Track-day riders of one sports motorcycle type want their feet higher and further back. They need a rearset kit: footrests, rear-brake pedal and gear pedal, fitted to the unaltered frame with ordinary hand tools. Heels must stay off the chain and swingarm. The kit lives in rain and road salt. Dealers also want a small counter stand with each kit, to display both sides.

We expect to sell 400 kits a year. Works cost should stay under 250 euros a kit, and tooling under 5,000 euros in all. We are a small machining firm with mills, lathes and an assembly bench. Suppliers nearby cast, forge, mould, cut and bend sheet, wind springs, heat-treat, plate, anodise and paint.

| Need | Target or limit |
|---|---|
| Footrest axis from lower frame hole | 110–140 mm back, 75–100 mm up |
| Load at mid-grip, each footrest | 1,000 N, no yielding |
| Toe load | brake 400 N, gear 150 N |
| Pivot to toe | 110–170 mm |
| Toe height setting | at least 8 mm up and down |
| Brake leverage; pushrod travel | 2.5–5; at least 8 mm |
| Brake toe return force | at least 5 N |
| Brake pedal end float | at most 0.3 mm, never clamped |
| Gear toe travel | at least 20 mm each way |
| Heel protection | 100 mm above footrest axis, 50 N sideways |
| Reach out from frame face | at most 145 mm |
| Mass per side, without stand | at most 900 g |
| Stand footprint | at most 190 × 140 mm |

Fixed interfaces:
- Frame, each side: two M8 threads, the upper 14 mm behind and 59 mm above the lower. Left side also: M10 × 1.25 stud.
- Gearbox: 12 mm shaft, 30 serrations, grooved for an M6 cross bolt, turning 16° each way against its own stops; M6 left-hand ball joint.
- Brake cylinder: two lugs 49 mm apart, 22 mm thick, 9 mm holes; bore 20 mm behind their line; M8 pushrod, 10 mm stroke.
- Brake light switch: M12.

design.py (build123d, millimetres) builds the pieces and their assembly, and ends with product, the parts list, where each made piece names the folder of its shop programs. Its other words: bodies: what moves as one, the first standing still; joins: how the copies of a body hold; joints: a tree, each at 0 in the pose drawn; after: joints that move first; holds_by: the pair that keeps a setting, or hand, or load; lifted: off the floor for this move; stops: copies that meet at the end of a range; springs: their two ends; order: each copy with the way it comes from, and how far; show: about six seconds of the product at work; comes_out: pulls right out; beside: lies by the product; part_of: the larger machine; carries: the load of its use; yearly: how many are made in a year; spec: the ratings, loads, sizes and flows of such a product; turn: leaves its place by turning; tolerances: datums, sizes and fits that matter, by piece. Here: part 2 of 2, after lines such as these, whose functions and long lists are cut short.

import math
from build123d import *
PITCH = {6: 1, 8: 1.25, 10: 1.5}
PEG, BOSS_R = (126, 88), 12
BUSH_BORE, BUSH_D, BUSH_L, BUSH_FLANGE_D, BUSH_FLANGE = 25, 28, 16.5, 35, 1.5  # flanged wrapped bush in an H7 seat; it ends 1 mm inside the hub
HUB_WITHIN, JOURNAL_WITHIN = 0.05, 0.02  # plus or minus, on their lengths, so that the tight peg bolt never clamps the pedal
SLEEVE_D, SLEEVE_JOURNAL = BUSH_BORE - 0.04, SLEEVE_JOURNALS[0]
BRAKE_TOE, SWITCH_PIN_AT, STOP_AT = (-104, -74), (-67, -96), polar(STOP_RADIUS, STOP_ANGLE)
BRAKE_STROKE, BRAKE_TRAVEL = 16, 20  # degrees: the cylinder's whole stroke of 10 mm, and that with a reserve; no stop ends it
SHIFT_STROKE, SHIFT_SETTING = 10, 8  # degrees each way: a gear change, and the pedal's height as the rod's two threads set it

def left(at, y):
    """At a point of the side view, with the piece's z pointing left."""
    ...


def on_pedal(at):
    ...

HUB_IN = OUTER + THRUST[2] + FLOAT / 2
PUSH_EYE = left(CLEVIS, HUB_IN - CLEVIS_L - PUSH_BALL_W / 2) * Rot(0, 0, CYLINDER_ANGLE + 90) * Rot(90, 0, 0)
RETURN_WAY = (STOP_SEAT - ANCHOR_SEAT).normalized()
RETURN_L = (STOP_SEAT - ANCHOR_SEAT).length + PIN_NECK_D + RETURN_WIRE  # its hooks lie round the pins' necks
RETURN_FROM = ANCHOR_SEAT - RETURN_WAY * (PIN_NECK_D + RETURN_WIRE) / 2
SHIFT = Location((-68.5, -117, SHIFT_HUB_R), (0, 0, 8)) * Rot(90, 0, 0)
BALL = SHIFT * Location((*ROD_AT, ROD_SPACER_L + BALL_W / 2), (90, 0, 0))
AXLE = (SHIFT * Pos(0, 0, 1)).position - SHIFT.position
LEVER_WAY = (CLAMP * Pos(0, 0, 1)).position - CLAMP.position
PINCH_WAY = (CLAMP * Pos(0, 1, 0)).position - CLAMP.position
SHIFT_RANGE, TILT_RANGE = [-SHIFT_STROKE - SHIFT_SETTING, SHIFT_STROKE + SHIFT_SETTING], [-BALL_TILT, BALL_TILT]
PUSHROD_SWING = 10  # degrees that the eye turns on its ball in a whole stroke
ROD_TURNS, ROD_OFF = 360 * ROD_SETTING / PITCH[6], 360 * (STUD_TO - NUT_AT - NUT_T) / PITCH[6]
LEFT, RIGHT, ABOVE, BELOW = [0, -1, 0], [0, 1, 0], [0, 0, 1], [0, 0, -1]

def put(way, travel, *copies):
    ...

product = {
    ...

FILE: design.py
    "joints": [
        # The spring holds the pedal on its stop; the brake fluid ends its stroke.
        {"name": "brake", "type": "hinge", "on": "frame", "moves": "brake", "at": left(PEG, HUB_IN).position, "axis": LEFT, "range": [0, BRAKE_TRAVEL]},
        {"name": "rest", "type": "hinge", "on": "brake", "moves": "stop", "at": left(on_pedal(STOP_AT), HUB_IN).position, "axis": LEFT, "after": {"brake": BRAKE_STROKE / 2}, "holds_by": ["Stop screw-1", "Brake pedal-1"]},
        {"name": "pushrod", "type": "hinge", "on": "brake", "moves": "pushrod eye", "at": PUSH_EYE.position, "axis": LEFT, "range": [-BRAKE_TRAVEL, BRAKE_TRAVEL / 4], "holds_by": "load"},
        {"name": "shift", "type": "hinge", "on": "frame", "moves": "shift", "at": SHIFT.position, "axis": AXLE, "range": SHIFT_RANGE, "holds_by": "load", "lifted": True},
        {"name": "eye", "type": "ball", "on": "shift", "moves": "rod end", "at": BALL.position, "axis": AXLE, "range": {"tilt": TILT_RANGE, "lean": TILT_RANGE, "turn": SHIFT_RANGE}, "holds_by": "load"},
        {"name": "lock", "type": "screw", "on": "rod end", "moves": "lock nut", "at": BALL.position, "axis": ABOVE, "pitch": PITCH[6], "range": [-ROD_TURNS, 0]},
        # The rod is set within ROD_SETTING each way, which leaves 13 mm of thread; turned on, it comes off.
        {"name": "height", "type": "screw", "on": "rod end", "moves": "rod", "at": BALL.position, "axis": ABOVE, "pitch": PITCH[6], "range": [-ROD_TURNS, ROD_OFF], "comes_out": True, "after": {"lock": -ROD_TURNS}, "holds_by": ["Lock nut-1", "Shift rod-1"]},
    ],
    "stops": [{"joint": "brake", "at": 0, "between": ["Stop pin-1", "Right plate-1"]}],
    "springs": [{"copy": "Return spring-1", "from": ["frame", RETURN_FROM], "to": ["stop", RETURN_FROM + RETURN_WAY * RETURN_L]}],
    "order": [
        {"group": "stand", "steps": [{"put": ["Stand base-1"]}, put(ABOVE, 20, "Stand post-1"), put(ABOVE, 20, "Stand bar-1"), put(BELOW, 90, "Stand screw-1")]},
        {"put": ["@stand"]},
        {"group": "brake pedal", "steps": [
            {"put": ["Brake pedal-1"]},
            put(LEFT, 25, "Clevis post-1", "Stop pin-1", "Switch pin-1"),
            put(RIGHT, 30, "Brake bush-1", "Stop screw-1"),
            put(LEFT, 20, "Pushrod eye-1", "Pushrod ball-1"),
            put(LEFT, 50, "Clevis screw-1"),
            {"group": "brake toe", "steps": [{"put": ["Toe core-1"]}, put(LEFT, 50, "Toe rubber-1")]},
            put(RIGHT, 20, "@brake toe"),
            put(LEFT, 30, "Toe screw-1"),
        ]},
        {"group": "right side", "steps": [
            {"put": ["Right plate-1"]},
            put(RIGHT, 20, "Dowel-1", "Dowel-2"),
            {"group": "right guard", "steps": [{"put": ["Right guard-1"]}, put(RIGHT, 35, "Cylinder post-1", "Cylinder post-2")]},
            put(RIGHT, 35, "@right guard"),
            put(RIGHT, 20, "Guard screw-3", "Guard screw-4"),
            put(LEFT, 30, "Switch bracket-1", "Anchor pin-1"),
            put(LEFT, 20, "Washer-1", "Washer-2", "Washer-3"),
            put(LEFT, 30, "Cylinder screw-1", "Cylinder screw-2", "Bracket screw-1"),
            put(LEFT, 20, "Peg washer-2"),
            put(LEFT, 70, "Peg bolt-2"),
            put(RIGHT, 50, "Thrust washer-1"),
            put(RIGHT, 70, "@brake pedal"),
            put(RIGHT, 50, "Brake sleeve-1"),
            put(RIGHT, 30, "Footpeg-2"),
            put(LEFT, 30, "Return spring-1"),
        ]},
        {"group": "left side", "steps": [
            {"put": ["Left plate-1"]},
            put(LEFT, 20, "Left guard-1"),
            put(LEFT, 20, "Guard screw-1", "Guard screw-2"),
            put(RIGHT, 20, "Peg washer-1"),
            put(RIGHT, 70, "Peg bolt-1"),
            put(LEFT, 50, "Peg collar-1"),
            put(LEFT, 30, "Footpeg-1"),
        ]},
        put(RIGHT, 60, "@right side"),
        put(RIGHT, 40, "Frame bolt-2"),
        put(LEFT, 40, "@left side"),
        put(LEFT, 40, "Frame bolt-1"),
        {"group": "shift pedal", "steps": [
            {"put": ["Shift pedal-1"]},
            put(AXLE, 20, "Bearing inner ring-1", "Bearing outer ring-1"),
            put(AXLE, 20, "Bearing inner ring-2", "Bearing outer ring-2"),
            put(-AXLE, 20, "Pivot spacer-1"),
            put(-AXLE, 30, "Shift standoff-1"),
            put(AXLE, 20, "Pivot cap-1"),
            put(AXLE, 30, "Pivot screw-1"),
            {"group": "shift toe", "steps": [{"put": ["Toe core-2"]}, put(-AXLE, 50, "Toe rubber-2")]},
            put(AXLE, 20, "@shift toe"),
            put(-AXLE, 30, "Toe screw-2"),
            {"group": "rod", "steps": [{"put": ["Rod end body-1", "Rod end ball-1"]}, put(ABOVE, 30, "Lock nut-1"), put(ABOVE, 30, "Shift rod-1")]},
            put(AXLE, 20, "Rod spacer-1"),
            put(AXLE, 20, "@rod"),
            put(AXLE, 20, "Rod washer-1"),
            put(AXLE, 35, "Rod screw-1"),
        ]},
        put(LEFT, 80, "@shift pedal"),
        {"group": "clamp", "steps": [{"put": ["Clamp arm-1"]}, put(PINCH_WAY, 30, "Pinch bolt-1"), put(LEVER_WAY, 20, "Washer-4"), put(LEVER_WAY, 30, "Lever screw-1")]},
        put(ABOVE, 40, "@clamp"),
        put(ABOVE, 20, "Switch spring-1"),
    ],
    "show": [
        {"move": {"brake": BRAKE_STROKE, "pushrod": -PUSHROD_SWING}, "seconds": 1},
        {"move": {"brake": 0, "pushrod": 0}, "seconds": 0.8},
        {"move": {"shift": SHIFT_STROKE, "eye.turn": -SHIFT_STROKE}, "seconds": 0.8},
        {"move": {"shift": 0, "eye.turn": 0}, "seconds": 0.6},
        {"move": {"brake": BRAKE_STROKE, "pushrod": -PUSHROD_SWING, "shift": SHIFT_STROKE, "eye.turn": -SHIFT_STROKE}, "seconds": 1.4},
        {"move": {"brake": 0, "pushrod": 0, "shift": 0, "eye.turn": 0}, "seconds": 1.2},
    ],
    # The rider's load, which goes through both eyes of a plate into the motorcycle. The stand bears only the kit's weight
    "carries": [{"on": [f"Footpeg-{i}"], "newtons": 1000} for i in (1, 2)],
    "spec": {
        "loads": [{"joint": "brake", "newtons": 400}, {"joint": "shift", "newtons": 150}],  # at the toe pegs
        "mates": [["Shift standoff-1", "M10x1.25"], ["Pushrod eye-1", "M8"]],
    },
    "tolerances": {
        "Brake pedal": {"features": [{"at": [0, BUSH_FLANGE_D / 2, 0], "place": HUB_WITHIN}]},
        "Brake sleeve": {"features": [{"at": [0, BUSH_D / 2, SLEEVE_JOURNAL], "place": JOURNAL_WITHIN}]},
    },
    "beside": ["Clamp arm-1", "Pinch bolt-1", "Washer-4", "Lever screw-1", "Switch spring-1"],
}
